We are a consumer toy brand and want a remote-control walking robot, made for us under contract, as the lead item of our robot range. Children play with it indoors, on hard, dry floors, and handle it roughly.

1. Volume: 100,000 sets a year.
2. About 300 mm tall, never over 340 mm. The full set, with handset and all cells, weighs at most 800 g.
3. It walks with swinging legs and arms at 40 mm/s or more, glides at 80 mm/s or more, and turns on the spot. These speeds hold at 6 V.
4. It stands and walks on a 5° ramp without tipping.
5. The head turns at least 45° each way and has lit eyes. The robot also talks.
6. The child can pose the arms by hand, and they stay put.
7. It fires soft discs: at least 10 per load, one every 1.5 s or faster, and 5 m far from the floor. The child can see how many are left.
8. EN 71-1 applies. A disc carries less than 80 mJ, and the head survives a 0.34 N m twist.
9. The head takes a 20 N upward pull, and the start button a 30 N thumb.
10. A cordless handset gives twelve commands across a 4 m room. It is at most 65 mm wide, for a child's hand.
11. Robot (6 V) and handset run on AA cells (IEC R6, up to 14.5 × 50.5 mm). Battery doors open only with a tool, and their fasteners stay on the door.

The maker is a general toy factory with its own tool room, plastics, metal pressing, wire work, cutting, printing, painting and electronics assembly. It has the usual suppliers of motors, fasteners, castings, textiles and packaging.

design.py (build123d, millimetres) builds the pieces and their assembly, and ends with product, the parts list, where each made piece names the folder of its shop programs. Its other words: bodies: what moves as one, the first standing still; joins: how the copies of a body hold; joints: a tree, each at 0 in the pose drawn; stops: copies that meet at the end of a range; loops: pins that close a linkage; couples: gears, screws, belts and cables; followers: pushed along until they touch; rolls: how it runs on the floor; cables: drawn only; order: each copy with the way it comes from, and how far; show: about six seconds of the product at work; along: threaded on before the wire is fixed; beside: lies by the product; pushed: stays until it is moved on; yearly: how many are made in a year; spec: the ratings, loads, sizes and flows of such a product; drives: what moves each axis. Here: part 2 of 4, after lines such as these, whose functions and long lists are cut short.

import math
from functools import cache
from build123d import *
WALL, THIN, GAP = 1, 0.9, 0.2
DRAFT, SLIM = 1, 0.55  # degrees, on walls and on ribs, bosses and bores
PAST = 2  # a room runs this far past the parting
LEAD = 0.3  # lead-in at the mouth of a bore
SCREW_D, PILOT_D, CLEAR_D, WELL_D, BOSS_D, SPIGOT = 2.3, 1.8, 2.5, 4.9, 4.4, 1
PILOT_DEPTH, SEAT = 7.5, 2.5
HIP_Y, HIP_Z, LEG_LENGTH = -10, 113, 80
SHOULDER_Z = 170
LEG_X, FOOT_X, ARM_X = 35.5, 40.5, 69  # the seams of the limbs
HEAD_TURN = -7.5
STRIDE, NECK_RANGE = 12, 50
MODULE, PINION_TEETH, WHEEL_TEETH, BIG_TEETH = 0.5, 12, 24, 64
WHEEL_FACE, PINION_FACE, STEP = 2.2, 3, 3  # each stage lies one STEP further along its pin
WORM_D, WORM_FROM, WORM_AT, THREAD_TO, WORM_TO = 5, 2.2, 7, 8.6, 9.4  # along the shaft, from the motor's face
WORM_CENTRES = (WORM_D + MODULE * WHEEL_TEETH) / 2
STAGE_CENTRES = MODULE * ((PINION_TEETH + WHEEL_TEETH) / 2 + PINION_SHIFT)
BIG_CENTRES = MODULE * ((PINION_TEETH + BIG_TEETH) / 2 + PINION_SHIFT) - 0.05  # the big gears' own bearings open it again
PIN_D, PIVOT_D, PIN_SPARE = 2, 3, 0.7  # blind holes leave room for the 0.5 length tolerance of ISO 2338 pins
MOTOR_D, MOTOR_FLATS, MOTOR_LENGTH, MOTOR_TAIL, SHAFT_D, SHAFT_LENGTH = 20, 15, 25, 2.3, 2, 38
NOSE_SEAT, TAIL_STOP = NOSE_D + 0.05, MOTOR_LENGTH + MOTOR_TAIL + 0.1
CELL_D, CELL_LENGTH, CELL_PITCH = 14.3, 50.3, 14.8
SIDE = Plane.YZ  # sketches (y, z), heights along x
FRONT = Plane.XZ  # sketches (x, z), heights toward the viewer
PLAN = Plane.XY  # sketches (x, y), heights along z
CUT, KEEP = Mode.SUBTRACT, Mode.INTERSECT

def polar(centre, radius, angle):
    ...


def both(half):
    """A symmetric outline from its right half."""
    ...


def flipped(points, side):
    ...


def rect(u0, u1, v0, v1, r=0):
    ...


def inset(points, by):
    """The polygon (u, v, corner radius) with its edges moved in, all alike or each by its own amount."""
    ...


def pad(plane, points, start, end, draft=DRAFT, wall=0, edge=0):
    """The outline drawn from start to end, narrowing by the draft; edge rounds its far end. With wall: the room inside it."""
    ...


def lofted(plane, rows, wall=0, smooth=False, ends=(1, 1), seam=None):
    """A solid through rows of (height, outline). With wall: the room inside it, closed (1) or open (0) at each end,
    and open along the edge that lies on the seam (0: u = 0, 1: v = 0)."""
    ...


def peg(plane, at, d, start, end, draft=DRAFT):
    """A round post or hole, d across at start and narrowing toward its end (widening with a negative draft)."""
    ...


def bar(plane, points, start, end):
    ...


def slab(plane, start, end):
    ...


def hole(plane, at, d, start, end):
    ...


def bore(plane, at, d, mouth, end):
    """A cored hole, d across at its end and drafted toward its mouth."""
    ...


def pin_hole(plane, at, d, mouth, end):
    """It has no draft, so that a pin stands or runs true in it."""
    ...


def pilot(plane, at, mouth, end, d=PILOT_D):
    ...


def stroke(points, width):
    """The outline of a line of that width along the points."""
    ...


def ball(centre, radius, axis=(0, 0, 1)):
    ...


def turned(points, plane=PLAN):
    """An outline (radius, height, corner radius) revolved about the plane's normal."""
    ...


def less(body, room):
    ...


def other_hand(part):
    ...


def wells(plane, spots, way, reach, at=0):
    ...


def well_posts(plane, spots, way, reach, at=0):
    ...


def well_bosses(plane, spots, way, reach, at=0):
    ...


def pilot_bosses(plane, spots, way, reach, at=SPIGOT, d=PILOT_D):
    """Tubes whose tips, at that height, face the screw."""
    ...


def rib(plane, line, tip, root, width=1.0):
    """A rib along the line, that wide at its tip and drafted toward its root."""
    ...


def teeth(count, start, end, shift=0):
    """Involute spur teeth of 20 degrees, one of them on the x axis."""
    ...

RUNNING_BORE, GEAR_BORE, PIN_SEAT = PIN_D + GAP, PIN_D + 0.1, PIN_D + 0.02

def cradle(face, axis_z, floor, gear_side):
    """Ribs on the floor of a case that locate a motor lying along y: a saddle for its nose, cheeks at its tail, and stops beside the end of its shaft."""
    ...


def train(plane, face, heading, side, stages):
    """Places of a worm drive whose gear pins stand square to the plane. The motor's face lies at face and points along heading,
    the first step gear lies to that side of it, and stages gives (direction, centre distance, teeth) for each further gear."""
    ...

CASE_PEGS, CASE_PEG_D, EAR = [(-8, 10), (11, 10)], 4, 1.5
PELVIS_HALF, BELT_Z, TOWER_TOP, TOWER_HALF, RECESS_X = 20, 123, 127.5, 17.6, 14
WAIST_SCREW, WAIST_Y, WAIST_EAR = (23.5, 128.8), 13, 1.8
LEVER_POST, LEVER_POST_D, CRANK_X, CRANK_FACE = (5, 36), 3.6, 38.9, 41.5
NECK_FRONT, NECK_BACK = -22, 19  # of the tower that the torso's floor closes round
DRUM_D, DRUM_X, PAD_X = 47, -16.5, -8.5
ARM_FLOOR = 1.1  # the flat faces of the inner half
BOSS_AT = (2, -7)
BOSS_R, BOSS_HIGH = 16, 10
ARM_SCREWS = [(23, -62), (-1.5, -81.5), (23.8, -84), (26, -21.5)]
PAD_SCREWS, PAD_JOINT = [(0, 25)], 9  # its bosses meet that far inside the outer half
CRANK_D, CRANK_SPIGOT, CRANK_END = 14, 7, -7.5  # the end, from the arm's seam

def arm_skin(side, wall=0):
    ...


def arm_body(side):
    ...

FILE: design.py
@cache
def arm_room(side):
    with BuildPart() as room:
        add(arm_skin(side, WALL))
        if side > 0:
            pilot_bosses(SIDE, ARM_SCREWS, -1, 18)
            pilot_bosses(SIDE, PAD_SCREWS, -1, 28, SPIGOT - PAD_JOINT)
            windows = [pad(SIDE, rect(BOSS_AT[0] + y - 3.5, BOSS_AT[0] + y + 3.5, BOSS_AT[1] - 9, BOSS_AT[1] + 7, 3), 15, 24, SLIM) for y in (-7.5, 7.5)]
            add([hole(SIDE, BOSS_AT, 4, 15, 21), *windows])  # under the gold boss
        else:
            add(rib(SIDE, [ARM_SCREWS[2], (29, -85)], 0, -15, 6), mode=CUT)  # it ties that boss to the wall
            well_bosses(SIDE, ARM_SCREWS, -1, 18)
            well_bosses(SIDE, PAD_SCREWS, -1, 18 + PAD_JOINT, PAD_JOINT)
            ribs = [rib(SIDE, [polar((0, 0), r, a) for r in (5.5, DRUM_D / 2)], DRUM_X + 4, DRUM_X) for a in range(45, 360, 90)]
            add([*ribs, peg(SIDE, (0, 0), 12, DRUM_X + 4, DRUM_X, -SLIM) - peg(SIDE, (0, 0), 9.7, DRUM_X + ARM_FLOOR, DRUM_X + 5, -SLIM)], mode=CUT)  # the spring's seat, ribbed for a pull on the arm
            add(hole(SIDE, (0, 0), CRANK_SPIGOT + GAP, DRUM_X + 3, DRUM_X - 1))
    return room.part


@cache
def make_left_arm_outer():
    return less(arm_body(1), arm_room(1))


@cache
def make_left_arm_inner():
    return less(arm_body(-1), arm_room(-1))


def make_right_arm_outer():
    return other_hand(make_left_arm_outer())


def make_right_arm_inner():
    return other_hand(make_left_arm_inner())


def boss_dome(wall=0):
    radius = (BOSS_R**2 + BOSS_HIGH**2) / (2 * BOSS_HIGH)
    return ball((0, 0, BOSS_HIGH - radius), radius - wall) & hole(PLAN, (0, 0), 50, -PAST * bool(wall > 1), 20)


def gold_boss_body():
    with BuildPart() as body:
        add(boss_dome())
        with BuildPart() as seams:
            add([turned([(r - 0.3, 1), (r + 0.3, 1), (r + 0.5, 11), (r - 0.5, 11)]) for r in (7.5, 12.5)])
            spoke = lambda r0, r1: pad(PLAN, rect(r0, r1, -0.3, 0.3), 0.8, 11, -DRAFT)
            add([Rot(0, 0, 45 * k) * spoke(7.5, 12.5) for k in range(8)] + [Rot(0, 0, 45 * k + 22.5) * spoke(12.5, 16.5) for k in range(8)])
            add(boss_dome(0.4), mode=CUT)
        add(seams.part, mode=CUT)
        add(peg(PLAN, (0, -13.5), 50.4, 0, 11), mode=KEEP)  # its top is cut back under the shoulder pad
        add(hole(PLAN, (0, 0), 3.6, -1.5, 1))
    return body.part


def gold_boss_room():
    return boss_dome(1.45) - peg(PLAN, (0, 0), 2.8, -PAST, 10, -DRAFT)


def make_gold_boss():
    return less(gold_boss_body(), gold_boss_room())


TORSO_HALF, CRANK_HEAD = 51.5, 10.5
CRANK_SLOT = (HIP_Y + LEVER_POST[0], HIP_Z + LEVER_POST[1] - SHOULDER_Z)  # where the lever's post lies in it
CRANK_LEAN = math.degrees(math.atan2(CRANK_SLOT[0], -CRANK_SLOT[1]))


def crank_body():
    """About the shoulder axis, with x as in the robot and its slot straight down."""
    with BuildPart() as body:
        add([bar(SIDE, both([(4.4, -29, 4.2), (4.4, -15), (7, -6)]), CRANK_X, CRANK_FACE), hole(SIDE, (0, 0), 2 * CRANK_HEAD, CRANK_X, CRANK_FACE)])
        add([peg(SIDE, (0, 0), CRANK_D, CRANK_X + 2, ARM_X + DRUM_X, SLIM), peg(SIDE, (0, 0), CRANK_SPIGOT + 0.04, ARM_X + DRUM_X - 1, ARM_X + CRANK_END, SLIM)])
        add(pilot(SIDE, (0, 0), ARM_X + CRANK_END, ARM_X + DRUM_X - 1.6), mode=CUT)
        add(bar(SIDE, rect(-LEVER_POST_D / 2 - 0.12, LEVER_POST_D / 2 + 0.12, -26.8, -19, 1.8), CRANK_X - 1, CRANK_X + 4), mode=CUT)
    return body.part


def crank_room():
    return peg(SIDE, (0, 0), CRANK_D - 2.8, CRANK_X - PAST, ARM_X + DRUM_X - 1.6)


def make_shoulder_crank():
    return less(crank_body(), crank_room())


# ---------------------------------------------------------------- neck drive

NECK_FLOOR, NECK_MOTOR_Z, NECK_LID_Z, HUB_Z = 177.2, 185.9, 196.8, 196
NECK_TOP = NECK_LID_Z + 1.6  # the lid takes a pull on the head
NECK_PIN, NECK_PIN_Z = 18, NECK_LID_Z - 16.6
HUB_D, HUB_WALL, JOURNAL_D, CLUTCH_TEETH = 25, 1.5, 18, 12
NECK_MOTOR = (-23, 7)
NECK_TRAIN = train(PLAN.offset(NECK_MOTOR_Z), NECK_MOTOR, 90, -1, [(35, STAGE_CENTRES, WHEEL_TEETH)])
_B = NECK_TRAIN["spots"][1]  # the third gear lies a stage from the second, and meshes with the big gear on the neck axis
_TO_THIRD = math.degrees(math.atan2(-_B[1], -_B[0]) + math.acos((math.hypot(*_B) ** 2 + STAGE_CENTRES**2 - BIG_CENTRES**2) / (2 * math.hypot(*_B) * STAGE_CENTRES)))
_C = polar(_B, STAGE_CENTRES, _TO_THIRD)
NECK_TRAIN = train(PLAN.offset(NECK_MOTOR_Z), NECK_MOTOR, 90, -1, [(35, STAGE_CENTRES, WHEEL_TEETH), (_TO_THIRD, STAGE_CENTRES, WHEEL_TEETH), (math.degrees(math.atan2(-_C[1], -_C[0])), BIG_CENTRES, BIG_TEETH)])
NECK_BOX = (-34.4, 18.4, -23.2, 27.4)
NECK_SCREWS = [(15.2, -20), (15.2, 24.2), (-20.5, 24.2)]
NECK_MOUNTS, NECK_MOUNT_Y, NECK_LUG = [(-24, 173.2), (14, 173.2)], 19, 1.6  # lugs under the case, screwed to the rear shell
JOURNAL_SCREWS = [(0, -5.6), (0, 5.6)]
NECK_GEAR_Z, JOURNAL_FLANGE_Z = NECK_MOTOR_Z + 3 * STEP - 0.8, NECK_FLOOR + WALL + 0.1
LUG_HALF, CLUTCH_LIFT, GEAR_SLEEVE, CLUTCH_SEAT = 3, 0.8, 5, NECK_GEAR_Z - 8
WIRE_HOLE, BUNDLE_D = 4.4, 3.5


def neck_case_body():
    with BuildPart() as body:
        add(pad(PLAN, rect(*NECK_BOX, 3.5), NECK_LID_Z, NECK_FLOOR, SLIM))
        for x, z in NECK_MOUNTS:
            slot = both([(CLEAR_D / 2, CLEAR_D / 2, 1.2), (CLEAR_D / 2 + 0.1, -4)])
            add(pad(PLAN, rect(x - 3.5, x + 3.5, NECK_MOUNT_Y - NECK_LUG - 0.04, NECK_MOUNT_Y + 0.04), NECK_FLOOR + 0.5, z - 2.8, SLIM) - Pos(x, 0, z) * bar(FRONT, slot, 0, -30))
    return body.part


def neck_case_room():
    floor, (x, y) = NECK_FLOOR + 0.5, NECK_MOTOR
    with BuildPart() as room:
        add(pad(PLAN, rect(*NECK_BOX, 3.5), NECK_LID_Z, NECK_FLOOR, SLIM, WALL))
        pilot_bosses(PLAN, NECK_SCREWS, 1, 19.5, NECK_LID_Z)
        for k, spot in enumerate(NECK_TRAIN["spots"][:3]):
            top = NECK_MOTOR_Z + k * STEP - WHEEL_FACE / 2 - 0.1
            add(peg(PLAN, spot, 4.2, top, floor, -SLIM), mode=CUT)
            add(bore(PLAN, spot, PIN_SEAT, top, NECK_PIN_Z))
        stops = [Rot(0, 0, way * NECK_RANGE) * pad(PLAN, rect(12.6, 15.6, *sorted((way * LUG_HALF, way * (LUG_HALF + 5)))), JOURNAL_FLANGE_Z + 2.8, floor, 0) for way in (1, -1)]
        add(cradle(NECK_MOTOR, NECK_MOTOR_Z, floor, 1) + stops, mode=CUT)
        add([bar(PLAN, window, NECK_FLOOR - 1, NECK_FLOOR + 2) for window in (rect(x - 5, x + 5, y - 19, y - 5, 3), rect(-9, 4, -20.5, -16, 2))])  # air for the motor
        add([hole(PLAN, (0, 0), JOURNAL_D + GAP, NECK_FLOOR - 1, NECK_FLOOR + 2), bar(PLAN, rect(x - 9, x + 9, y - 27, y - 24.6), NECK_FLOOR - 1, NECK_FLOOR + 2)])
    return room.part


def make_neck_case():
    return less(neck_case_body(), neck_case_room())


def lid_pin_seats():
    """Under the neck's lid: the end of each step gear, and the hole of its pin."""
    lows = [NECK_MOTOR_Z + k * STEP + WHEEL_FACE / 2 + PINION_FACE + 0.15 for k in range(3)]
    return [(spot, low, pin_hole(PLAN, spot, PIN_SEAT, low, NECK_PIN_Z + NECK_PIN + PIN_SPARE)) for spot, low in zip(NECK_TRAIN["spots"], lows)]


def neck_lid_body():
    x, y = NECK_MOTOR
    left, right, front, back = (edge + way * (WALL + 0.1) for edge, way in zip(NECK_BOX, (1, -1, 1, -1)))
    lugs = [rect(left, left + 2, 14, 16), rect(right - 2, right, 14, 16), rect(right - 2, right, -15.5, -13.5), rect(0, 2, front, front + 2), rect(-15, -13, back - 2, back)]
    with BuildPart() as lid:
        add(pad(PLAN, rect(*NECK_BOX, 3.5), NECK_TOP, NECK_LID_Z, SLIM))
        add([pad(PLAN, lug, NECK_LID_Z + 0.1, NECK_LID_Z - 5, 5) for lug in lugs])  # they enter the case, and centre the lid in it
        add([rib(PLAN, [(x - 4, y - at), (x + 4, y - at)], NECK_MOTOR_Z + MOTOR_FLATS / 2 + 0.05, NECK_LID_Z + 0.5) for at in (4, 20)])  # hold the motor down
        for spot, low, seat in lid_pin_seats():
            add([peg(PLAN, spot, 4.2, low, NECK_LID_Z + 0.5, -SLIM), peg(PLAN, spot, 4.2, NECK_TOP, NECK_TOP + 1.5)])
            add(seat, mode=CUT)
        add([hole(PLAN, s, CLEAR_D, 190, 200) for s in NECK_SCREWS], mode=CUT)
        add([bar(PLAN, rect(left + 3, end, y + a, y + b, 2), NECK_LID_Z - 1, NECK_TOP + 1) for end, a, b in ((-8, -27, -22.5), (-18, -17.5, -6.5), (-20, -1, 12))], mode=CUT)  # air for the motor
    return lid.part


def hub_bearing():
    return pin_hole(PLAN, (0, 0), HUB_D + 0.25, NECK_TOP, NECK_LID_Z - 1)


def make_neck_lid():
    return less(neck_lid_body(), hub_bearing())


def clutch_teeth(z, grow=0):
    """Ridges of 45 degrees that point down from the height z."""
    ridge = bar(SIDE, [(-0.7 - grow, z + 0.2), (0.7 + grow, z + 0.2), (0, z - 0.5 - grow)], JOURNAL_D / 2 + 0.9 - grow, HUB_D / 2 - 0.4 + grow)
    return [Rot(0, 0, k * 360 / CLUTCH_TEETH) * ridge for k in range(CLUTCH_TEETH)]


NECK_GEAR_FACE = HUB_Z - NECK_GEAR_Z - 0.02


def neck_gear_body():
    """It rides on the journal; a spring presses its notches onto the ridges of the head's hub. Its sleeve is on the journal before the spring is squeezed."""
    with BuildPart() as gear:
        add(Rot(0, 0, NECK_TRAIN["turns"][3] - HEAD_TURN) * teeth(BIG_TEETH, 0, NECK_GEAR_FACE))
        add(peg(PLAN, (0, 0), JOURNAL_D + 2.3, 0.1, -GEAR_SLEEVE, SLIM))
        add(clutch_teeth(NECK_GEAR_FACE, 0.03), mode=CUT)
    return gear.part


def neck_gear_bore():
    return bore(PLAN, (0, 0), JOURNAL_D + 0.15, -GEAR_SLEEVE, NECK_GEAR_FACE)


def make_neck_gear():
    return less(neck_gear_body(), neck_gear_bore())


def journal_body():
    with BuildPart() as body:
        add([hole(PLAN, (0, 0), 23, JOURNAL_FLANGE_Z, JOURNAL_FLANGE_Z + 2), bar(PLAN, rect(10, 15.2, -LUG_HALF, LUG_HALF), JOURNAL_FLANGE_Z, JOURNAL_FLANGE_Z + 2)])  # flange and stop lug
        add([peg(PLAN, (0, 0), JOURNAL_D, HUB_Z, JOURNAL_FLANGE_Z + 1, -SLIM), peg(PLAN, (0, 0), JOURNAL_D, JOURNAL_FLANGE_Z, NECK_FLOOR - 2, SLIM)])
        chamfer(body.edges().sort_by(Axis.Z)[-1], LEAD)
        shoulder = pad(PLAN, rect(8.5, 10, -0.7, 0.7), NECK_GEAR_Z - GEAR_SLEEVE - CLUTCH_LIFT, JOURNAL_FLANGE_Z + 1, -SLIM)
        seat = pad(PLAN, rect(8.5, 11.3, -0.6, 0.6), CLUTCH_SEAT, JOURNAL_FLANGE_Z + 1, -SLIM)
        add([Rot(0, 0, 30 + 60 * k) * step for k in range(6) for step in (shoulder, seat)])  # the spring stands on the lower steps; lifted by its head, the robot hangs on the upper ones
        add([pilot(PLAN, s, HUB_Z, HUB_Z - PILOT_DEPTH) for s in JOURNAL_SCREWS], mode=CUT)
    return body.part


def journal_room():
    with BuildPart() as room:
        add(peg(PLAN, (0, 0), JOURNAL_D - 2.2, NECK_FLOOR - 2 - PAST, HUB_Z - HUB_WALL, SLIM))
        add([pad(PLAN, rect(-2.1, 2.1, *sorted((y * 0.62, y * 1.6)), 2), HUB_Z - PILOT_DEPTH - 1.2, HUB_Z, -SLIM) for _, y in JOURNAL_SCREWS], mode=CUT)
        add(hole(PLAN, (0, 0), WIRE_HOLE, HUB_Z - 2, HUB_Z + 1))
    return room.part


def make_neck_journal():
    return less(journal_body(), journal_room())


def make_cable_tie():
    """Drawn tight round the head's leads, it lies on the hub and takes any pull off their solder joints."""
    with BuildPart() as tie:
        add([turned(rect(BUNDLE_D / 2, BUNDLE_D / 2 + 1, 0, 2.5)), bar(PLAN, rect(BUNDLE_D / 2 + 0.3, BUNDLE_D / 2 + 3.9, -2.2, 2.2, 0.5), 0, 4)])
    return tie.part


# ---------------------------------------------------------------- cell bays

# A leaf's tip stands 3.7 off its wall. Cells of 49.5 to 50.5 press it in by 0.4 to 0.9, with 1.6 to 3.5 N; a rib stops it at 1.2 and 1100 MPa.
STRIP, BAY_FLOOR_GAP, CONTACT_OFF, LEAF_STOP = 0.2, 0.15, 0.9, 2.25
BAY_LENGTH, BAY_DEPTH = 56, CELL_D + 0.5
COVER_LIP, COVER_LAP = 2.3, 1.4  # from the underside of a cover to the face of its housing; how far it laps the bay
CONTACT_HIGH, LEAF_ROOT, LEAF_LENGTH, LEAF_WIDE, LEAF_RADIUS, LEAF_ANGLE = 14.5, 12.6, 7.7, 5, 1.2, 19
LEG_FROM, BARB, TAG_EYE = LEAF_WIDE / 2 + 0.6, 0.35, (4.6, -2.6)
COVER_SCREW, COVER_SCREW_LENGTH, COVER_SCREW_NECK = (0, BAY_LENGTH + 3.4), 7, 2


def bay_plane(y, z):
    """x across the cells, y along them from the bay's lower end, z out of its floor."""
    return Plane((0, y, z), (-1, 0, 0), (0, 1, 0))


def cell_lines(cells):
    return [(k - (cells - 1) / 2) * CELL_PITCH for k in range(cells)]


def cut_bay(plane, cells):
    """In a body: the bay with the slots of its contacts and the stops of their leaves, the cover's recess and its screw hole."""
    half = cells * CELL_PITCH / 2
    add(pad(plane, rect(-half, half, 0, BAY_LENGTH), 0, BAY_DEPTH + 1, -SLIM), mode=CUT)
    add(bar(plane, rect(-half - COVER_LAP, half + COVER_LAP, -COVER_LAP, BAY_LENGTH + 6), BAY_DEPTH, BAY_DEPTH + 5), mode=CUT)
    add(pilot(plane, COVER_SCREW, BAY_DEPTH, BAY_DEPTH - COVER_SCREW_LENGTH), mode=CUT)
    tee = both([(0.5, -0.5), (0.5, CONTACT_OFF + 0.36), (1.9, CONTACT_OFF + 0.36), (1.9, 2.2)])  # it holds the edges of two contacts
    backs = [rect(u, u + 0.9, -0.5, CONTACT_OFF - 0.14) for u in (LEG_FROM + 0.1, -LEG_FROM - 1)]
    stop = pad(PLAN, rect(-0.45, 0.45, -0.5, LEAF_STOP - 0.04), 10, -0.5, -SLIM) & bar(SIDE, [(-1, -1), (3, -1), (3, 3.6), (0.4, 10.5), (-1, 10.5)], -1, 1)
    for end, way, first in ((0, 1, 1), (BAY_LENGTH, -1, 0)):
        place = lambda x: plane.location * Pos(x, end) * Rot(0, 0, 90 - 90 * way)
        add([place(k * CELL_PITCH - half) * pad(PLAN, tee, CONTACT_HIGH - 0.5, -0.5, -SLIM) for k in sorted({0, cells, *range(first, cells, 2)})])
        add([place(x) * solid for x in cell_lines(cells) for solid in (stop, *(pad(PLAN, back, CONTACT_HIGH - 0.5, -0.5, -SLIM) for back in backs))])


def line_bay(plane, cells):
    """In a room: the bay's walls, the boss of its screw, the windows that form the cover's catches, and the slots of the solder tags."""
    half, outer = cells * CELL_PITCH / 2, cell_lines(cells)[:: cells - 1]
    add(pad(plane, rect(-half - WALL, half + WALL, -WALL, BAY_LENGTH + WALL), -WALL, BAY_DEPTH + 3, -SLIM), mode=CUT)
    add(bar(plane, rect(-half - 3.7, half + 3.7, -COVER_LAP - WALL, BAY_LENGTH + 7.2), BAY_DEPTH - WALL, BAY_DEPTH + 5), mode=CUT)
    x, y = COVER_SCREW
    add(pad(plane, rect(x - 2.2, x + 2.2, y - 3, y + 4.5), BAY_DEPTH - COVER_SCREW_LENGTH - WALL, BAY_DEPTH, -SLIM), mode=CUT)
    add([bar(plane, rect(u - 4.3, u + 4.3, -COVER_LAP - 2.2, 0.1 - COVER_LAP), BAY_DEPTH + 1.15, BAY_DEPTH - 1.2) for u in outer])
    add([bar(plane, rect(u - TAG_EYE[0] - 1.8, u - TAG_EYE[0] + 1.8, CONTACT_OFF - 0.45, CONTACT_OFF + 0.65), -3, 0.1) for u in outer])


def make_cover(cells, thick):
    """A tongue lies in line with each outer cell. The screw cuts its way through the cover once, and is then captive by its neck."""
    half, lines = cells * CELL_PITCH / 2 + COVER_LAP - GAP, cell_lines(cells)
    with BuildPart() as cover:
        add(bar(PLAN, rect(-half, half, GAP - COVER_LAP, BAY_LENGTH + 5.8, 1), 0, thick))
        add([bar(PLAN, rect(x - 4, x + 4, -COVER_LAP - 1.6, 1, 0.5), 0, 1) for x in lines[:: cells - 1]])  # tongues
        add([rib(PLAN, [(x + CELL_PITCH / 2, 4), (x + CELL_PITCH / 2, BAY_LENGTH - 3)], -3, 0.2) for x in lines[:-1]])  # between the cells
        add([bar(PLAN, rect(-9, 9, y, y + 1, 0.4), 0.8, thick + 0.5) for y in (BAY_LENGTH - 4, BAY_LENGTH - 6.5, BAY_LENGTH - 9)])  # thumb grip
        add([hole(PLAN, COVER_SCREW, PILOT_D, -1, 3), bar(PLAN, rect(-2.5, 2.5, COVER_SCREW[1] - 2.5, BAY_LENGTH + 9, 2.4), WALL, 3)], mode=CUT)
    return cover.part


def make_battery_cover():
    return make_cover(4, 1.5)


def contact_flat(cells):
    """The outline of a contact, the slots round its leaves, the leaves' places and its hole (x, y, d). One cell: an end contact with a solder tag.
    Its legs straddle the leaves' stops, and the barbs on its edges bite into the sides of its slot."""
    half, places, a, b = cells * CELL_PITCH / 2 - 0.75, cell_lines(cells), LEAF_WIDE / 2, LEG_FROM
    edge = [(half, 0, 0.5), *(p for y in (1.5, 4) for p in ((half, y), (half + BARB, y + 1.5), (half, y + 1.7))), (half, CONTACT_HIGH, 0.5)]
    tag = [(b, 0), (b, -4.2, 0.5), (b + 3, -4.2, 0.5), (b + 3, 0)] if cells == 1 else []
    tip = LEAF_ROOT - LEAF_LENGTH - math.radians(LEAF_ANGLE) * (LEAF_RADIUS + STRIP / 2)
    slots = [[(x - b, LEAF_ROOT + 0.3), (x - b, -0.5), (x + b, -0.5), (x + b, LEAF_ROOT + 0.3), (x + a, LEAF_ROOT + 0.3), (x + a, tip), (x - a, tip), (x - a, LEAF_ROOT + 0.3)] for x in places]
    return tag + both(edge), slots, places, (*(TAG_EYE if cells == 1 else (0, 3)), 1.6)


def make_contact(cells):
    plate, slots, places, eye = contact_flat(cells)
    centre, turn = (LEAF_ROOT, STRIP + LEAF_RADIUS), -90 - LEAF_ANGLE
    with BuildPart() as contact:
        add(bar(PLAN, plate, 0, STRIP))
        add([bar(PLAN, slot, -1, 1) for slot in slots], mode=CUT)
        add([bar(PLAN, rect(x - LEAF_WIDE / 2 - 0.1, x + LEAF_WIDE / 2 + 0.1, 0, LEAF_ROOT), -1, 1) for x in places], mode=CUT)
        add(hole(PLAN, eye[:2], eye[2], -1, 1), mode=CUT)
        for x in places:
            with BuildSketch(SIDE.offset(x)):
                with BuildLine():
                    arcs = [CenterArc(centre, r, -90, -LEAF_ANGLE) for r in (LEAF_RADIUS, LEAF_RADIUS + STRIP)]
                    Polyline(arcs[0] @ 1, *[polar(tuple(arc @ 1), LEAF_LENGTH, turn - 90) for arc in arcs], arcs[1] @ 1)
                    Line(arcs[0] @ 0, arcs[1] @ 0)
                make_face()
            extrude(amount=LEAF_WIDE / 2, both=True)
    return contact.part


def make_bridge_contact():
    return make_contact(2)


def make_end_contact():
    return make_contact(1)


def bay_places(plane, cells):
    """Places of the cells, the bridge contacts and the two end contacts; the first cell's plus and the last one's minus lie at the lower end."""
    at, xs = plane.location, cell_lines(cells)
    clear = (BAY_LENGTH - CELL_LENGTH) / 2
    low = lambda x: at * Plane((x, CONTACT_OFF, BAY_FLOOR_GAP), (-1, 0, 0), (0, 1, 0)).location
    high = lambda x: at * Plane((x, BAY_LENGTH - CONTACT_OFF, BAY_FLOOR_GAP), (1, 0, 0), (0, -1, 0)).location
    lying = [at * Pos(x, BAY_LENGTH - clear if k % 2 == 0 else clear, CELL_D / 2 + 0.1) * Rot(90 if k % 2 == 0 else -90, 0, 0) for k, x in enumerate(xs)]
    bridges = [(high if k % 2 == 0 else low)(xs[k] + CELL_PITCH / 2) for k in range(cells - 1)]
    return lying, bridges, [low(xs[0]), low(xs[-1])]


# ---------------------------------------------------------------- torso

TORSO_TOP, COLLAR_D, COLLAR_Z, BELT_Y = 200.5, 72, 206, 30
CHEST_PLAN = both([(TORSO_HALF, 0), (50.9, -24.5, 7), (28, -40, 75), (0, -45, 6)])
BACK_PLAN = both([(TORSO_HALF, 0), (50.9, 24.5, 8), (28, 36, 70)])
TORSO_FRONT_VIEW = both([(55, TORSO_TOP), (55, 143), (43, 134.3, 6)])
UPPER_BEVEL, LOWER_BEVEL = [(120, -80), (204, -34.3)], [(128, -28.5), (204, -66)]  # (z, y of the crown)
BAND_ROWS = [(6, -45, 160.4, -43.6, 148.8), (17, -43, 158.7, -41, 147.3), (28, -39.3, 156, -36.6, 144.2), (38, -34.1, 151.7, -30.9, 140.6), (47, -27.9, 145.6, -25.6, 138.6)]  # x, then y and z of its upper and lower edge
TORSO_BAY = bay_plane(30.5, 137.9)
HOUSING_Y = TORSO_BAY.origin.Y + BAY_DEPTH + COVER_LIP
TORSO_SCREWS = [(x * side, z) for x, z in ((43.5, 193.7), (33.5, 129.3)) for side in (1, -1)]
TORSO_JOINT = 8  # their bosses meet that far inside the front shell
WAIST_SCREWS = both([WAIST_SCREW])
FORK_X, FORK_Y, FORK_WEB = CRANK_FACE + 1.05, 4, 9.9
CRANK_SCREWS = both([(46, SHOULDER_Z + FORK_WEB)])  # their heads shut the forks
BUTTON_Z, BUTTON_D, BUTTON_FACE = 155.5, 10, 45.6
BELLY_SCREWS = [(22.8, 130), (-22.8, 130)]
WINDOWS = [[(37.9, 182.6), (48.3, 184), (48, 189), (37.9, 186.8)], [(38.6, 171.6), (48.7, 169), (48.4, 173.8), (38.6, 175.7)], [(37.8, 161), (46.6, 156), (47.8, 160.3), (38.6, 164.8)]]
STRIP_OUTLINE, WINDOW_HIGH = rect(36.3, 48.9, 154.5, 190.5, 1), 3.6
STRIP_FACE = Plane((43, -26.6, 0), (math.cos(math.radians(35)), math.sin(math.radians(35)), 0), (math.sin(math.radians(35)), -math.cos(math.radians(35)), 0))
ORNAMENT = [(18.8, 181.2, 0.5), (19.8, 175, 1), (23, 175.2), (25.6, 171.8, 1), (32, 171.5, 0.5), (31.7, 181.6, 0.5)]
ORNAMENT_AT = (26.4, 177)
ORNAMENT_FACE = Plane((25.5, -38.2, 0), (math.cos(math.radians(20)), math.sin(math.radians(20)), 0), (math.sin(math.radians(20)), -math.cos(math.radians(20)), 0))
BOARD_Y, BOARD_THICK, BOARD_HALF, BOARD_LOW, BOARD_HIGH = -30, 1, 27, 143, 175  # its front face
BOARD_SCREWS = [(-23, 171), (23, 171), (0, 146.5)]
SWITCH_Z, SWITCH_SIZE, SWITCH_KNOB, SWITCH_TRAVEL, SWITCH_PITCH = 128.4, (12.7, 6.7, 6.4), 3.9, 2.2, 4.7  # SS-12D10


def bevel(crowns, wall=0, grow=0):
    """A cone-like face across the chest."""
    return lofted(PLAN, [(z, both([(62, 6), (62, y - grow + 19.5), (31, y - grow, 100)])) for z, y in crowns], wall, ends=(0, 0))


def barrel(plan, wall=0):
    return lofted(PLAN, [(z, plan) for z in (115, 203)], wall, ends=(0, 0), seam=1) if wall else bar(PLAN, plan, 115, 203)


def belt_plan(way):
    return both([(42, 0), (40.5, -way * 22, 10), (29, -way * BELT_Y, 2)])


def torso_skin(way, wall=0):
    """way: 1 for the front shell, -1 for the rear."""
    with BuildPart() as skin:
        add(barrel(CHEST_PLAN if way > 0 else BACK_PLAN, wall))
        if way > 0:
            add(bevel(UPPER_BEVEL, wall), mode=KEEP)
            add(bevel(LOWER_BEVEL, wall), mode=KEEP)
        add(pad(FRONT, TORSO_FRONT_VIEW, 0, way * 50, DRAFT, wall), mode=KEEP)
        add(barrel(belt_plan(way), wall) & pad(FRONT, both([(45, 146), (45, 128), (38, BELT_Z, 4)]), 0, way * 40, SLIM, wall))
        add(hole(PLAN, (0, 0), COLLAR_D - 2 * wall, 190, 210) & pad(FRONT, rect(-40, 40, 192, COLLAR_Z), 0, way * 40, SLIM, wall))
        if way > 0:
            band = [(side * x, [(y1 + 9, z1 + 4), (y1, z1), (y0, z0), (y0 + 9, z0 - 2.6)]) for side in (-1, 1) for x, y1, z1, y0, z0 in BAND_ROWS[::side]]
            add(lofted(SIDE, band, 1.2 * wall, True) & pad(FRONT, TORSO_FRONT_VIEW, 0, 50, DRAFT, wall))
            add(lofted(FRONT, [(36, both([(15.5, 146), (14.5, 153), (11.5, 164.5, 2)])), (BUTTON_FACE, both([(12.5, 149), (12, 154), (9.6, 163, 2)]))], wall, ends=(0, 1)))
        else:
            add(pad(FRONT, rect(-34.5, 34.5, 132.2, 202, 3), 0, -HOUSING_Y, 0.7, wall, 1.2))  # battery housing
    return skin.part


def fork_stock(grow=0):
    """Blocks that stand past the seam; the core shapes the forks out of them."""
    return [bar(FRONT, flipped(inset(rect(FORK_X - 2, TORSO_HALF - 2.5, SHOULDER_Z - 12, SHOULDER_Z + 13.5), -grow), side), -1, FORK_Y + 0.5 + grow) for side in (1, -1)]


def forks():
    """The inner bearings of the cranks, each with the boss of its screw."""
    x, z = CRANK_SCREWS[0]
    boss = [(FORK_X, z - BOSS_D / 2), (x + BOSS_D / 2, z - BOSS_D / 2, 2.1), (x + BOSS_D / 2, z + BOSS_D / 2, 2.1), (FORK_X, z + BOSS_D / 2)]
    fork = stroke([(FORK_X, SHOULDER_Z - FORK_WEB - 1), (FORK_X, z + BOSS_D / 2)], 1.6)
    return [pad(FRONT, flipped(points, side), FORK_Y, -31, -SLIM) for points in (fork, boss) for side in (1, -1)]


def past_seam(way):
    """The front shell has tongues that line up the sides; the rear shell has the forks and its screw bosses."""
    if way > 0:
        return [rib(FRONT, [(x, 145), (x, 152)], -5, 1, 1.1) for x in (TORSO_HALF - 2.4, 2.4 - TORSO_HALF)]
    return fork_stock() + well_posts(FRONT, TORSO_SCREWS, -1, TORSO_JOINT + 1, TORSO_JOINT)


@cache
def torso_body(way):
    with BuildPart() as body:
        add([torso_skin(way), *past_seam(way)])
        if way > 0:
            sternum = lambda half, y: both([(half, -42), (half - 1, y + 0.9), (0, y)])
            add(lofted(PLAN, [(161, sternum(7, -46.3)), (187, sternum(5.2, -45.6))]) & bevel(UPPER_BEVEL, grow=0.2))
            for side in (1, -1):
                trim = [[(16.5, 175.5), (16.5, 167.5)], [(16.5, 170.6), (28, 171)], [(28, 171), (28, 169.4), (33, 169.6)], [(14.6, 175.8), (17.6, 175.8)], [(14.6, 167.4), (17.6, 167.4)]]
                add([barrel(inset(CHEST_PLAN, -0.5)) & pad(FRONT, flipped(stroke(line, 1.2), side), 34, 44, SLIM) for line in trim])
                add([barrel(inset(belt_plan(1), -0.6)) & pad(FRONT, flipped(rect(28, 39, z - 0.8, z + 0.8), side), 18, 32) for z in (126.8, 131.6)])  # ridges on the belt
                pocket = bar(FRONT, inset(ORNAMENT, -0.1), 30, 45) & slab(ORNAMENT_FACE, 0, 9)
                add(pocket if side > 0 else pocket.mirror(Plane.YZ), mode=CUT)
            add([pilot(FRONT, s, BELT_Y, BELT_Y - 5.6) for s in BELLY_SCREWS], mode=CUT)
        else:
            cut_bay(TORSO_BAY, 4)
            wells(FRONT, TORSO_SCREWS, -1, 40 + TORSO_JOINT, TORSO_JOINT)
            add([peg(FRONT, s, 2.6, FORK_Y - PILOT_DEPTH - 2, -32, -SLIM) for s in CRANK_SCREWS], mode=CUT)  # they core those bosses from behind
    return body.part

@cache
def torso_room(way):
    left, right, front, back = NECK_BOX
    with BuildPart() as room:
        add(torso_skin(way, WALL))
        if way < 0:
            add(fork_stock(0.5))
            line_bay(TORSO_BAY, 4)
        with BuildPart() as ribs:  # they take the neck gear case
            tip, root, z = (-front - 3, 44, 194) if way > 0 else (3 - back, -HOUSING_Y, 183)
            add([rib(FRONT, [(x, NECK_FLOOR - (1.6 if way > 0 else 3)), (x, 201 if abs(x) > 20 else 205.5)], tip, root) for x in (-24, 6)])
            add([rib(FRONT, [(x, z), (x + reach, z)], tip - way, root) for x, reach in ((left - 1.6, 7), (right + 1.6, -7))])
            add(bar(PLAN, rect(left - 0.1, right + 0.1, front - 0.1, back + 0.1), NECK_FLOOR - 0.05, NECK_TOP + 0.1), mode=CUT)
        add([ribs.part, *(past_seam(way) if way > 0 else forks())], mode=CUT)
        add([hole(SIDE, (0, SHOULDER_Z), CRANK_D + GAP, side * CRANK_X, side * (TORSO_HALF + 1)) for side in (1, -1)])
        add(hole(PLAN, (0, 0), HUB_D + 0.8, 203, COLLAR_Z + 1))
        add(pad(FRONT, rect(-TOWER_HALF - GAP, TOWER_HALF + GAP, BELT_Z - 1, BELT_Z + 2.5), -(NECK_FRONT - 0.1 if way > 0 else NECK_BACK + 0.1), -way * PAST, -SLIM))
        if way > 0:
            add([rib(FRONT, [(x, 144.6), (x, 152.4)], 0, 27, 2.2) for x in (TORSO_HALF - 2, 2 - TORSO_HALF)], mode=CUT)  # roots of the tongues
            pilot_bosses(FRONT, TORSO_SCREWS, -1, 30, SPIGOT - TORSO_JOINT)
            pilot_bosses(FRONT, BOARD_SCREWS, -1, 16, BOARD_Y)
            add([peg(FRONT, s, BOSS_D, BELT_Y - 6.8, BELT_Y, -SLIM) for s in BELLY_SCREWS], mode=CUT)
            add(hole(FRONT, (0, BUTTON_Z), BUTTON_D + 0.4, 42, 47))
            add(pad(FRONT, both([(13.5, 126.5, 2), (15.5, 133.5, 2), (11, 141.5, 2)]), 25, 40, SLIM))  # the belly plate covers this window
            for side in (1, -1):
                seats = [bar(FRONT, inset(STRIP_OUTLINE, [-0.3, -2, -9.5, -0.3]), 15, 40) & slab(STRIP_FACE, 0, 9), bar(FRONT, inset(ORNAMENT, -1.3), 30, 45) & slab(ORNAMENT_FACE, -WALL, 9)]
                add([seat if side > 0 else seat.mirror(Plane.YZ) for seat in seats], mode=CUT)
                add([pad(FRONT, flipped(inset(w, -0.2), side), 20, 36, SLIM) for w in WINDOWS] + [hole(FRONT, flipped([ORNAMENT_AT], side)[0], 2.7, 34, 42)])
        else:
            well_bosses(FRONT, TORSO_SCREWS, -1, 40 + TORSO_JOINT, TORSO_JOINT)
            webs = [[(FORK_X, SHOULDER_Z + z), (TORSO_HALF, SHOULDER_Z + z)] for z in (FORK_WEB, -FORK_WEB)]  # they box each fork to the side wall, against a pull on the arm
            webs += [[(WAIST_SCREW[0], WAIST_SCREW[1] - 1.5), (WAIST_SCREW[0], BELT_Z)]]
            add([rib(FRONT, flipped(line, side), tip, -31, 0.9) for line, tip in zip(webs, (0, 0, -WAIST_Y - 1)) for side in (1, -1)], mode=CUT)
            add([pad(FRONT, rect(x - 1.2, x + 1.2, SHOULDER_Z - CRANK_D / 2 - 0.15, SHOULDER_Z + CRANK_D / 2 + 0.15), 0, FORK_Y + 1, -6) & bar(SIDE, rect(-6, 0, SHOULDER_Z - 9, SHOULDER_Z + 9), x - 1.2, x + 1.2) for x in (FORK_X, -FORK_X)])
            add([pilot(FRONT, s, FORK_Y, FORK_Y - PILOT_DEPTH - 1.1) for s in CRANK_SCREWS])
            pilot_bosses(FRONT, WAIST_SCREWS, 1, 17, -WAIST_Y)
            pilot_bosses(FRONT, NECK_MOUNTS, 1, 11, -NECK_MOUNT_Y)
            around = lambda wide, high, by: rect(-wide / 2 - by, wide / 2 + by, SWITCH_Z - high / 2 - by, SWITCH_Z + high / 2 + by)
            add(bar(FRONT, inset(around(*SWITCH_SIZE[:2], 0.1 + WALL), [0.4 - WALL, 0, 0, 0]), 3.9 - BELT_Y, -BELT_Y), mode=CUT)  # the slide switch's pocket
            add([bar(FRONT, around(*SWITCH_SIZE[:2], 0.1), 5 - BELT_Y, WALL - BELT_Y), bar(FRONT, around(SWITCH_KNOB + SWITCH_TRAVEL, SWITCH_KNOB, 0.3), 2 - BELT_Y, -BELT_Y - 1)])
    return room.part


def make_torso_front():
    return less(torso_body(1), torso_room(1))


def make_torso_rear():
    return less(torso_body(-1), torso_room(-1))


SHIELD = both([(17, 124), (21, 133.5), (13.8, 146.6)])


def belly_skin(wall=0):
    slant = Plane((0, -36.5, 124), (1, 0, 0), (0, -math.cos(math.radians(14)), -math.sin(math.radians(14))))
    return pad(FRONT, SHIELD, BELT_Y, 48, 2, wall) - slab(slant, -wall, 20)


def belly_body():
    with BuildPart() as body:
        add(belly_skin())
        add([peg(FRONT, s, 9.4, BELT_Y, BELT_Y + 4.6, 3) for s in BELLY_SCREWS])
        add([peg(FRONT, s, WELL_D + 0.5, BELT_Y + EAR, 40, -DRAFT) for s in BELLY_SCREWS], mode=CUT)
    return body.part


def belly_room():
    with BuildPart() as room:
        add(belly_skin(WALL))
        add([peg(FRONT, s, WELL_D + 3, BELT_Y - 3, 42, -DRAFT) for s in BELLY_SCREWS], mode=CUT)
        add([bevel(LOWER_BEVEL, grow=0.2) & bar(FRONT, rect(-30, 30, 129, 150), 25, 50), bar(FRONT, rect(-17, 17, 143.3, 150), 25, 40.6)])  # it clears the chest
        add([hole(FRONT, s, CLEAR_D, BELT_Y - 1, BELT_Y + 2) for s in BELLY_SCREWS])
    return room.part


def make_belly_plate():
    return less(belly_body(), belly_room())


def strip_body():
    with BuildPart() as body:
        add(bar(FRONT, STRIP_OUTLINE, 15, 40) & slab(STRIP_FACE, -WALL, 0))
        for points in WINDOWS:
            window = (pad(FRONT, points, 20, 36, SLIM) & slab(STRIP_FACE, -0.5, WINDOW_HIGH)).solid()
            add(window.fillet(1.3, window.faces().sort_by(Axis(STRIP_FACE.origin, STRIP_FACE.z_dir))[-1].edges()))
    return body.part


def strip_room():
    return [pad(FRONT, inset(points, 0.95), 15, 36, SLIM) & slab(STRIP_FACE, -PAST, WINDOW_HIGH - 1.2) for points in WINDOWS]


def make_left_side_strip():
    return less(strip_body(), strip_room())


def make_right_side_strip():
    return other_hand(make_left_side_strip())


def make_left_ornament():
    x, z = ORNAMENT_AT
    with BuildPart() as ornament:
        add(bar(FRONT, ORNAMENT, 30, 45) & slab(ORNAMENT_FACE, 0, 1.5))
        add([peg(FRONT, (x, z), d, 36, end, 4) & slab(ORNAMENT_FACE, 0.5, 9) for d, end in ((6.6, 40.6), (4, 41.6))])
        add([peg(FRONT, s, 1.8, 34, 43, SLIM) & slab(ORNAMENT_FACE, 0.5, 2.1) for s in ((20.6, 179.8), (30.3, 180), (30.4, 173.2), (21.2, 176.4))])
        add(hole(FRONT, (x, z), 2.5, 35.6, 38.8))
    return ornament.part


def make_right_ornament():
    return other_hand(make_left_ornament())


TACT_HIGH, TACT_BODY, BUTTON_TRAVEL, BUTTON_FLOAT = 5, 3.6, 0.25, 0.5  # it floats by the tolerances of switch, bosses and shell, so that it never stands pressed
BUTTON_FLANGE = BUTTON_FACE - WALL + BOARD_Y - BUTTON_FLOAT  # the front of its flange, from the board


def button_body():
    """Its heights count from the board."""
    with BuildPart() as body:
        top = BUTTON_FLANGE + WALL + 3
        add(turned([(0, BUTTON_FLANGE - 1), (5.6, BUTTON_FLANGE - 1), (5.6, BUTTON_FLANGE), (BUTTON_D / 2, BUTTON_FLANGE), (BUTTON_D / 2 - 0.1, top - 0.5, 1.4), (0, top)]))
        add(peg(PLAN, (0, 0), 3.2, BUTTON_FLANGE, TACT_HIGH, SLIM))
    return body.part


def button_room():
    return turned([(1.7, BUTTON_FLANGE - 3), (3.7, BUTTON_FLANGE - 3), (3.5, BUTTON_FLANGE + 2), (1.8, BUTTON_FLANGE + 2)])


def make_start_button():
    return less(button_body(), button_room())


def make_tact_switch():
    with BuildPart() as switch:
        add(bar(PLAN, rect(-3, 3, -3, 3), 0, TACT_BODY))
        add(hole(PLAN, (0, 0), 3.6, TACT_BODY - 1 - BUTTON_TRAVEL, 5), mode=CUT)
    return switch.part


def make_tact_plunger():
    with BuildPart() as plunger:
        add(hole(PLAN, (0, 0), 3.5, TACT_BODY - 1, TACT_HIGH))
    return plunger.part


def make_slide_switch():
    """Its face is z = 0; the knob travels along x."""
    (long, wide, deep), reach = SWITCH_SIZE, (SWITCH_KNOB + SWITCH_TRAVEL) / 2
    with BuildPart() as switch:
        add(bar(PLAN, rect(-long / 2, long / 2, -wide / 2, wide / 2), -deep, 0))
        add([bar(PLAN, rect(x - 0.65, x + 0.65, -0.4, 0.4), -deep - 6, -3) for x in (-SWITCH_PITCH, 0, SWITCH_PITCH)])
        add(bar(PLAN, rect(-reach, reach, -SWITCH_KNOB / 2 - 0.05, SWITCH_KNOB / 2 + 0.05), -2, 1), mode=CUT)
    return switch.part


def make_slide_knob():
    with BuildPart() as knob:
        add(Pos(SWITCH_TRAVEL / 2, 0, 0) * bar(PLAN, rect(-SWITCH_KNOB / 2, SWITCH_KNOB / 2, -SWITCH_KNOB / 2, SWITCH_KNOB / 2), -1.95, 5))
    return knob.part


MODULE_AT, MODULE_SIZE = (0, 171.5), (20, 1, 8)


def make_controller_module():
    """The daughterboard stands on edge in the main board; its chip lies under a drop of epoxy."""
    wide, thick, high = MODULE_SIZE
    with BuildPart() as module:
        add(bar(PLAN, rect(-wide / 2, wide / 2, -thick / 2, thick / 2), 0, high))
        add(turned([(0, 0), (3.2, 0), (2.6, 1.4, 1), (0, 1.4)], Plane((0, 0, high / 2), z_dir=(0, -1, 0))))
    return module.part


MAIN_BOARD = Plane((0, BOARD_Y + BOARD_THICK, 0), (1, 0, 0), (0, -1, 0))  # its parts face the chest


# JST PH sockets on the back of the board, each of another size: the middle of its pins (x, z), the turn of their row, and its leads
POLE_PITCH, SOCKET_HIGH, PLUG_HIGH = 2, 6, 8
PLUGS = {
    "Supply": ((8, 146), 0, ["supply"] * 2),
    "Leg": ((-9, 146), 0, ["right foot"] * 2 + ["left foot"] * 2),
    "Neck": ((24, 160), 90, ["neck"] * 2 + ["feed"] * 2 + ["speaker"] * 2),
    "Head": ((-24, 160), 90, ["rotor"] * 2 + ["receiver"] * 3 + ["eyes"] * 2),
}


def poles(name):
    centre, turn, leads = PLUGS[name]
    return [polar(centre, (k - (len(leads) - 1) / 2) * POLE_PITCH, turn) for k in range(len(leads))]


def plug_outline(name, grow=0):
    """The plug's body, with the rib that keys it."""
    half = len(PLUGS[name][2]) * POLE_PITCH / 2 + 0.45 + grow
    return both([(half, -2.3 - grow), (half, 1.2 + grow), (0.6, 1.2 + grow), (0.6, 1.7)])


def make_socket(name):
    with BuildPart() as socket:
        add(bar(PLAN, plug_outline(name, 0.5)[:2] + plug_outline(name, 0.5)[-2:], 0, SOCKET_HIGH))
        add(bar(PLAN, plug_outline(name, -0.01), 1.6, SOCKET_HIGH + 1), mode=CUT)
    return socket.part


def make_plug(name):
    with BuildPart() as plug:
        add(bar(PLAN, plug_outline(name), 1.6, PLUG_HIGH))
        add(bar(PLAN, plug_outline(name, 0.45)[:2] + plug_outline(name, 0.45)[-2:], PLUG_HIGH - 0.8, PLUG_HIGH))
    return plug.part


def make_main_board():
    with BuildPart() as board:
        add(bar(PLAN, rect(-BOARD_HALF, BOARD_HALF, BOARD_LOW, BOARD_HIGH), 0, BOARD_THICK))
        add([hole(PLAN, s, 2.7, -1, 3) for s in BOARD_SCREWS], mode=CUT)
    return board.part


# ---------------------------------------------------------------- head, drawn about the neck axis and facing -y

CHIN_Z, RIM_Z, BROW_Z = 207, 235, 260
HEAD_CORNERS = (30, 70, 110, 150)  # degrees from the front
RING_ROWS = [(RIM_Z, 72, 65, 69), (242.5, 71.7, 64.7, 68.7), (BROW_Z, 62.4, 60.9, 61.8)]  # z, radius at the corners, mid front, mid sides
BOWL_ROWS = [(RIM_Z, 72, 65, 69), (233.5, 71.8, 64.8, 68.8), (228.6, 64, 60.5, 62.5)]
BOWL_PROFILE = [(0, 233), (62.6, 233), (57.5, 220.5, 30), (44.5, 208.5, 14), (34, CHIN_Z, 10), (0, CHIN_Z)]
CHIN_ROWS = [(231, both([(60.5, -6), (56.5, -25, 20), (28, -57.8, 2), (0, -62.2, 80)])), (223, both([(57.8, -6), (54.3, -25, 20), (27.8, -55.6, 2), (0, -60.6, 80)])), (214.5, both([(50, -6), (48, -23, 20), (28, -49.5, 7), (0, -55.5, 60)]))]
MOUTH_HALF, MOUTH_TOP = 22.8, 249
HEAD_SCREWS = [polar((0, 0), 64.2, a - 90) for a in (70, 150, 210, 290)]
HEAD_JOINT, DECK_JOINT = RIM_Z + 4, 231  # where the bosses of the ring and of the deck meet those of the bowl
FLOOR_RIBS, FLOOR_RIB_TOP, FLOOR_RIB_END = range(-30, 270, 45), CHIN_Z + 4.2, 40  # they tie the bowl's floor to its hub against a push on the brim
DOME_R, DOME_CENTRE_Z, DOME_FLANGE_R, DOME_FLANGE_Z = 61, 240, 59.2, 257.5
DOME_POST_R, DOME_POST_WIDE, DOME_POSTS = 58, 3.2, range(45, 360, 90)
ANTENNAS, ANTENNA_LENGTH, ANTENNA_BALL, ANTENNA_D = [(54, 32.5), (-54, 32.5)], 27.5, 15.5, 3.8
ANTENNA_NECK, ANTENNA_FOOT, SOCKET_TOP, SOCKET_DEEP = 3, 4.2, BROW_Z + 0.4, 6.2
ANTENNA_SEAT = SOCKET_TOP - SOCKET_DEEP - 1.2  # of its screw, inside the ring

# The launcher
DECK_Z, DISC_D, DISC_HOLE, DISC_THICK, DISCS = 242, 38, 15, 5, 11
MAGAZINE, TRACK_HALF, COVER_Z = (0, 10), DISC_D / 2 + 0.6, DECK_Z + DISC_THICK + 1
ROTOR_D, IDLER_D, SQUEEZE, NIP_Y = 30, 15, 2, -18
ROTOR_AT, IDLER_AT = (-(DISC_D - SQUEEZE + ROTOR_D) / 2, NIP_Y), ((DISC_D - SQUEEZE + IDLER_D) / 2, NIP_Y)
FUNNEL_R, FUNNEL_DEEP = TRACK_HALF + 0.7, 3  # the track's walls are eased back past the foot of the magazine's bore, and leave no ledge for a disc
FEED_AT, FEED_RADIUS, FEED_DRUM, FEED_MOTOR_Z, FEED_FLOOR = (0, 36), 13, 30.2, 232, 223.3
_FEED_GEAR = polar(FEED_AT, BIG_CENTRES, -25)
FEED_MOTOR = (_FEED_GEAR[0] + WORM_CENTRES, _FEED_GEAR[1] - WORM_AT)
FEED_TRAIN = train(PLAN.offset(FEED_MOTOR_Z), FEED_MOTOR, 90, 1, [(155, BIG_CENTRES, BIG_TEETH)])
FEED_GEAR_Z = FEED_MOTOR_Z + STEP - WHEEL_FACE / 2
FEED_OUTLINE = [(14.6, -9.4, 2), (37.3, -9.4, 2), (37.3, 34, 4), (21, 38, 3), (14, 54.3, 14), (-18.4, 54.3, 17), (-18.4, 17.7, 17), (14.6, 17.7, 2)]
FEED_EARS = [((40.3, 8), (36.8, 8)), ((-23.5, 36), (-18, 36)), ((25, 41), (22, 37))]
DECK_SCREWS = [(27.5, -39), (-27.5, -39), (-43, 24), (43, 24)]
CANISTER_SCREWS = [(24, -47), (-24, -47), (24, 24), (-24, 24)]
FACE_POSTS = [(-42, 6), (40, -20)]
DECK_PORTS = [(36, -12.5), (-30, 8)]
SPEAKER_AT, SPEAKER_D, SPEAKER_Z = (6, -29), 29, 213
UNDER_DECK, ROLLER_Z = DECK_Z - WALL, DECK_Z + 0.6
IDLER_PIN, IDLER_PIN_Z, FEED_PIN, FEED_PIN_Z = 12, DECK_Z - 3.6, 16, FEED_FLOOR + 1.1


def facets(z, corner, front, sides):
    angles = [-HEAD_CORNERS[0], *HEAD_CORNERS, *(360 - a for a in reversed(HEAD_CORNERS))]
    at = lambda r, a: Vector(*polar((0, 0), r, a - 90), z)
    return Wire([Edge.make_three_point_arc(at(corner, a), at(front if b - a > 50 else sides, (a + b) / 2), at(corner, b)) for a, b in zip(angles, angles[1:])])


def faceted(rows, shifts):
    """shifts: for each row, how far it moves up and in."""
    return Solid.make_loft([facets(z + up, *(r - by for r in radii)) for (z, *radii), (up, by) in zip(rows, shifts)], ruled=True)


def ring_skin(wall=0):
    return faceted(RING_ROWS, [(-PAST, 1.1 * wall), (-0.3, wall), (-wall, 0.7 * wall)] if wall else [(0, 0)] * 3)


def ring_lugs():
    """Ribs in the corners between the screws: their tips enter the bowl and line the two rims up."""
    lead_in = turned([(0, RIM_Z - 1.2), (69.4, RIM_Z - 1.2), (70.6, RIM_Z), (71.4, RIM_Z), (71.2, 242.5), (68.2, 248), (0, 248)])
    return [rib(PLAN, [polar((0, 0), r, way * a - 90) for r in (68.4, 72)], RIM_Z - 1.2, 248) & lead_in for a in HEAD_CORNERS[::2] for way in (1, -1)]


def ring_body():
    with BuildPart() as body:
        add([ring_skin(), *ring_lugs()])
        add([peg(PLAN, s, 7, 250, SOCKET_TOP, 2) for s in ANTENNAS])
        add([peg(PLAN, s, ANTENNA_FOOT + GAP, SOCKET_TOP - SOCKET_DEEP, SOCKET_TOP + 1, -SLIM) for s in ANTENNAS], mode=CUT)
    return body.part


def ring_room():
    with BuildPart() as room:
        add(ring_skin(WALL))
        pilot_bosses(PLAN, HEAD_SCREWS, -1, 23, SPIGOT - HEAD_JOINT)
        add(ring_lugs(), mode=CUT)
        add([peg(PLAN, s, 6.4, ANTENNA_SEAT, BROW_Z, -DRAFT) for s in ANTENNAS], mode=CUT)
        add([peg(PLAN, s, 4.7, ANTENNA_SEAT, 245, -SLIM) + hole(PLAN, s, CLEAR_D, ANTENNA_SEAT - 1, ANTENNA_SEAT + 2) for s in ANTENNAS])
        add(hole(PLAN, (0, 0), 2 * math.sqrt(DOME_R**2 - (BROW_Z - WALL - DOME_CENTRE_Z) ** 2) + 0.2, BROW_Z - 3, BROW_Z + 1))
        add(pad(PLAN, rect(-MOUTH_HALF - 0.1, MOUTH_HALF + 0.1, -70, -50), RIM_Z - 1, MOUTH_TOP, SLIM))
    return room.part


def make_head_ring():
    return less(ring_body(), ring_room())


def bowl_skin(wall=0):
    with BuildPart() as skin:
        add(faceted(BOWL_ROWS, [(PAST, wall - 0.2), (0.8, wall), (wall, 0.5 * wall)] if wall else [(0, 0)] * 3))
        add(turned(inset(BOWL_PROFILE, [0, wall, wall, wall, wall, 0])))
        add(lofted(PLAN, CHIN_ROWS, 1.15 * wall, ends=(0, 1)))
        add(peg(PLAN, (0, 0), HUB_D - 2 * HUB_WALL * bool(wall), HUB_Z + HUB_WALL * bool(wall), CHIN_Z + 3, -SLIM))
    return skin.part


def dome_posts(root):
    """Crossed ribs under the flanges of the face carrier and the dome: they take a push on the dome past the deck, into the bowl."""
    arm = lambda spot, angle: rib(PLAN, [polar(spot, way * DOME_POST_WIDE / 2, angle) for way in (-1, 1)], FACE_Z - GAP, root, THIN)
    return [arm(polar((0, 0), DOME_POST_R, a), a + turn) for a in DOME_POSTS for turn in (0, 90)]


def bowl_body():
    with BuildPart() as body:
        add(bowl_skin())
        add(clutch_teeth(HUB_Z))
        add(dome_posts(RIM_Z - 1))
        add(well_posts(PLAN, HEAD_SCREWS, -1, 5, HEAD_JOINT))
        wells(PLAN, HEAD_SCREWS, -1, 24, HEAD_JOINT)
    return body.part


def bowl_room():
    with BuildPart() as room:
        add(bowl_skin(WALL))
        well_bosses(PLAN, HEAD_SCREWS, -1, 24, HEAD_JOINT)
        pilot_bosses(PLAN, DECK_SCREWS, 1, DECK_JOINT - CHIN_Z, DECK_JOINT + SPIGOT)
        add(dome_posts(CHIN_Z), mode=CUT)
        add(peg(PLAN, ROTOR_AT, 5.6, UNDER_DECK - TAIL_STOP, CHIN_Z, -DRAFT) - peg(PLAN, ROTOR_AT, 3.6, UNDER_DECK - TAIL_STOP, CHIN_Z - 1), mode=CUT)  # under the launch motor, clear of its shaft
        gussets = turned([(0, HUB_Z), (FLOOR_RIB_END, HUB_Z), (FLOOR_RIB_END, CHIN_Z + WALL), (HUB_D / 2, FLOOR_RIB_TOP), (0, FLOOR_RIB_TOP)])
        add([rib(PLAN, [polar((0, 0), r, a) for r in (HUB_D / 2 - HUB_WALL - 1.2, FLOOR_RIB_END + 1)], FLOOR_RIB_TOP + 1, HUB_Z, THIN) & gussets for a in FLOOR_RIBS], mode=CUT)
        rim = SPEAKER_D / 2  # the speaker's rim lies on a ring, between four lugs
        lugs = [rib(PLAN, [polar(SPEAKER_AT, r, a) for r in (rim + 0.08, rim + 1.6)], SPEAKER_Z + 2, CHIN_Z) for a in range(45, 360, 90)]
        add([turned([(rim - 1, CHIN_Z), (rim - 0.9, SPEAKER_Z), (rim + 0.1, SPEAKER_Z), (rim + 0.2, CHIN_Z)], Plane(SPEAKER_AT)), *lugs], mode=CUT)
        add([hole(PLAN, s, 2, CHIN_Z - 1, CHIN_Z + 4) for s in (SPEAKER_AT, *(polar(SPEAKER_AT, 5, a) for a in range(0, 360, 60)))])
        add([hole(PLAN, (0, 0), WIRE_HOLE, HUB_Z - 1, HUB_Z + 2), *[hole(PLAN, s, CLEAR_D, HUB_Z - 1, HUB_Z + 2) for s in JOURNAL_SCREWS]])
    return room.part


def make_head_bowl():
    with BuildPart() as bowl:
        add(less(bowl_body(), bowl_room()))
        add((ring_skin() - ring_skin(WALL)) & pad(PLAN, rect(0.2 - MOUTH_HALF, MOUTH_HALF - 0.2, -70, -50), RIM_Z, DECK_Z - 0.2, SLIM))  # lower lip
    return bowl.part


CANISTER_D, CANISTER_TOP, LID_PIVOT, LID_POST_D, LID_EAR = 44, 301, (0, MAGAZINE[1] + 26), 4, 1.2
LID_WASHER = (7, 1.35, 0.6)  # a wave washer: outside, width, fitted height
LID_SEAT = CANISTER_TOP + LID_EAR + LID_WASHER[2]  # of the lid's screw


def dome_body():
    with BuildPart() as body:
        add(ball((0, 0, DOME_CENTRE_Z), DOME_R) & hole(PLAN, (0, 0), 140, DOME_FLANGE_Z, 310))
        add(hole(PLAN, (0, 0), 2 * DOME_FLANGE_R, DOME_FLANGE_Z, BROW_Z - WALL - 0.05))
        add(peg(PLAN, MAGAZINE, CANISTER_D, CANISTER_TOP, 285, -SLIM))
        add([peg(PLAN, LID_PIVOT, 6, CANISTER_TOP, 284, -SLIM), pad(PLAN, stroke([LID_PIVOT, (0, MAGAZINE[1] + 21.4)], 3.4), CANISTER_TOP, 284, -SLIM)])  # the lid's post, tied to the collar
        add(peg(PLAN, LID_PIVOT, LID_POST_D, CANISTER_TOP - 0.5, LID_SEAT, SLIM))
    return body.part


def dome_room():
    return ball((0, 0, DOME_CENTRE_Z), DOME_R - WALL) + peg(PLAN, MAGAZINE, 2 * (TRACK_HALF + WALL + GAP), CANISTER_TOP + 1, 280, -SLIM)


def make_dome():
    with BuildPart() as dome:
        add(less(dome_body(), dome_room()))
        add(pilot(PLAN, LID_PIVOT, LID_SEAT, CANISTER_TOP - 10.5), mode=CUT)
    return dome.part


def lid_body():
    """It turns aside flat, so that the robot grows no taller while it is loaded."""
    v = LID_PIVOT[1]
    with BuildPart() as body:
        add(turned([(0, CANISTER_TOP), (CANISTER_D / 2, CANISTER_TOP), (CANISTER_D / 2 - 0.2, CANISTER_TOP + 1.3, 0.7), (10, CANISTER_TOP + 2.6, 60), (0, CANISTER_TOP + 2.6)], Plane(MAGAZINE)))
        add(bar(PLAN, rect(-4, 4, MAGAZINE[1] - 24, MAGAZINE[1] - 20, 1.5), CANISTER_TOP, CANISTER_TOP + 1.1))  # thumb tab
        add(bar(PLAN, both([(4.6, v - 6), (4.6, v + 4.6, 4.5)]), CANISTER_TOP, CANISTER_TOP + LID_EAR))  # ear on the post
    return body.part


def lid_room():
    return turned([(0, CANISTER_TOP - 1), (17, CANISTER_TOP - 1), (17, CANISTER_TOP + 0.6), (9, CANISTER_TOP + 1.4), (0, CANISTER_TOP + 1.4)], Plane(MAGAZINE))


def make_canister_lid():
    with BuildPart() as lid:
        add(less(lid_body(), lid_room()))
        add(hole(PLAN, LID_PIVOT, LID_POST_D + GAP, CANISTER_TOP - 1, CANISTER_TOP + 3), mode=CUT)
    return lid.part


def canister_body():
    """The magazine's tube; its foot is the cover of the disc track."""
    with BuildPart() as body:
        add(bar(PLAN, both([(21, -56.5, 1), (27.5, -50, 3), (27.5, -43, 2), (22, -38), (22, -26), (29.5, -21, 2), (29.5, -14, 2), (23.5, -8), (23.5, 17), (27.5, 21, 2), (27.5, 27, 2), (21, 33), (21, 52, 4)]), COVER_Z, COVER_Z + WALL))
        add(peg(PLAN, MAGAZINE, 2 * (TRACK_HALF + WALL), CANISTER_TOP - 1, COVER_Z + 0.5, -SLIM))
        add([bar(PLAN, rect(x - 0.5, x + 0.5, 22, 51), DECK_Z + PUSHER_HIGH + GAP, COVER_Z + 0.5) for x in (-18.4, 18.4)])  # they hold the pusher down
        add(peg(PLAN, IDLER_AT, 4.6, COVER_Z + 0.5, IDLER_PIN_Z + IDLER_PIN + PIN_SPARE + WALL))  # it shuts the idler's pin in
    return body.part
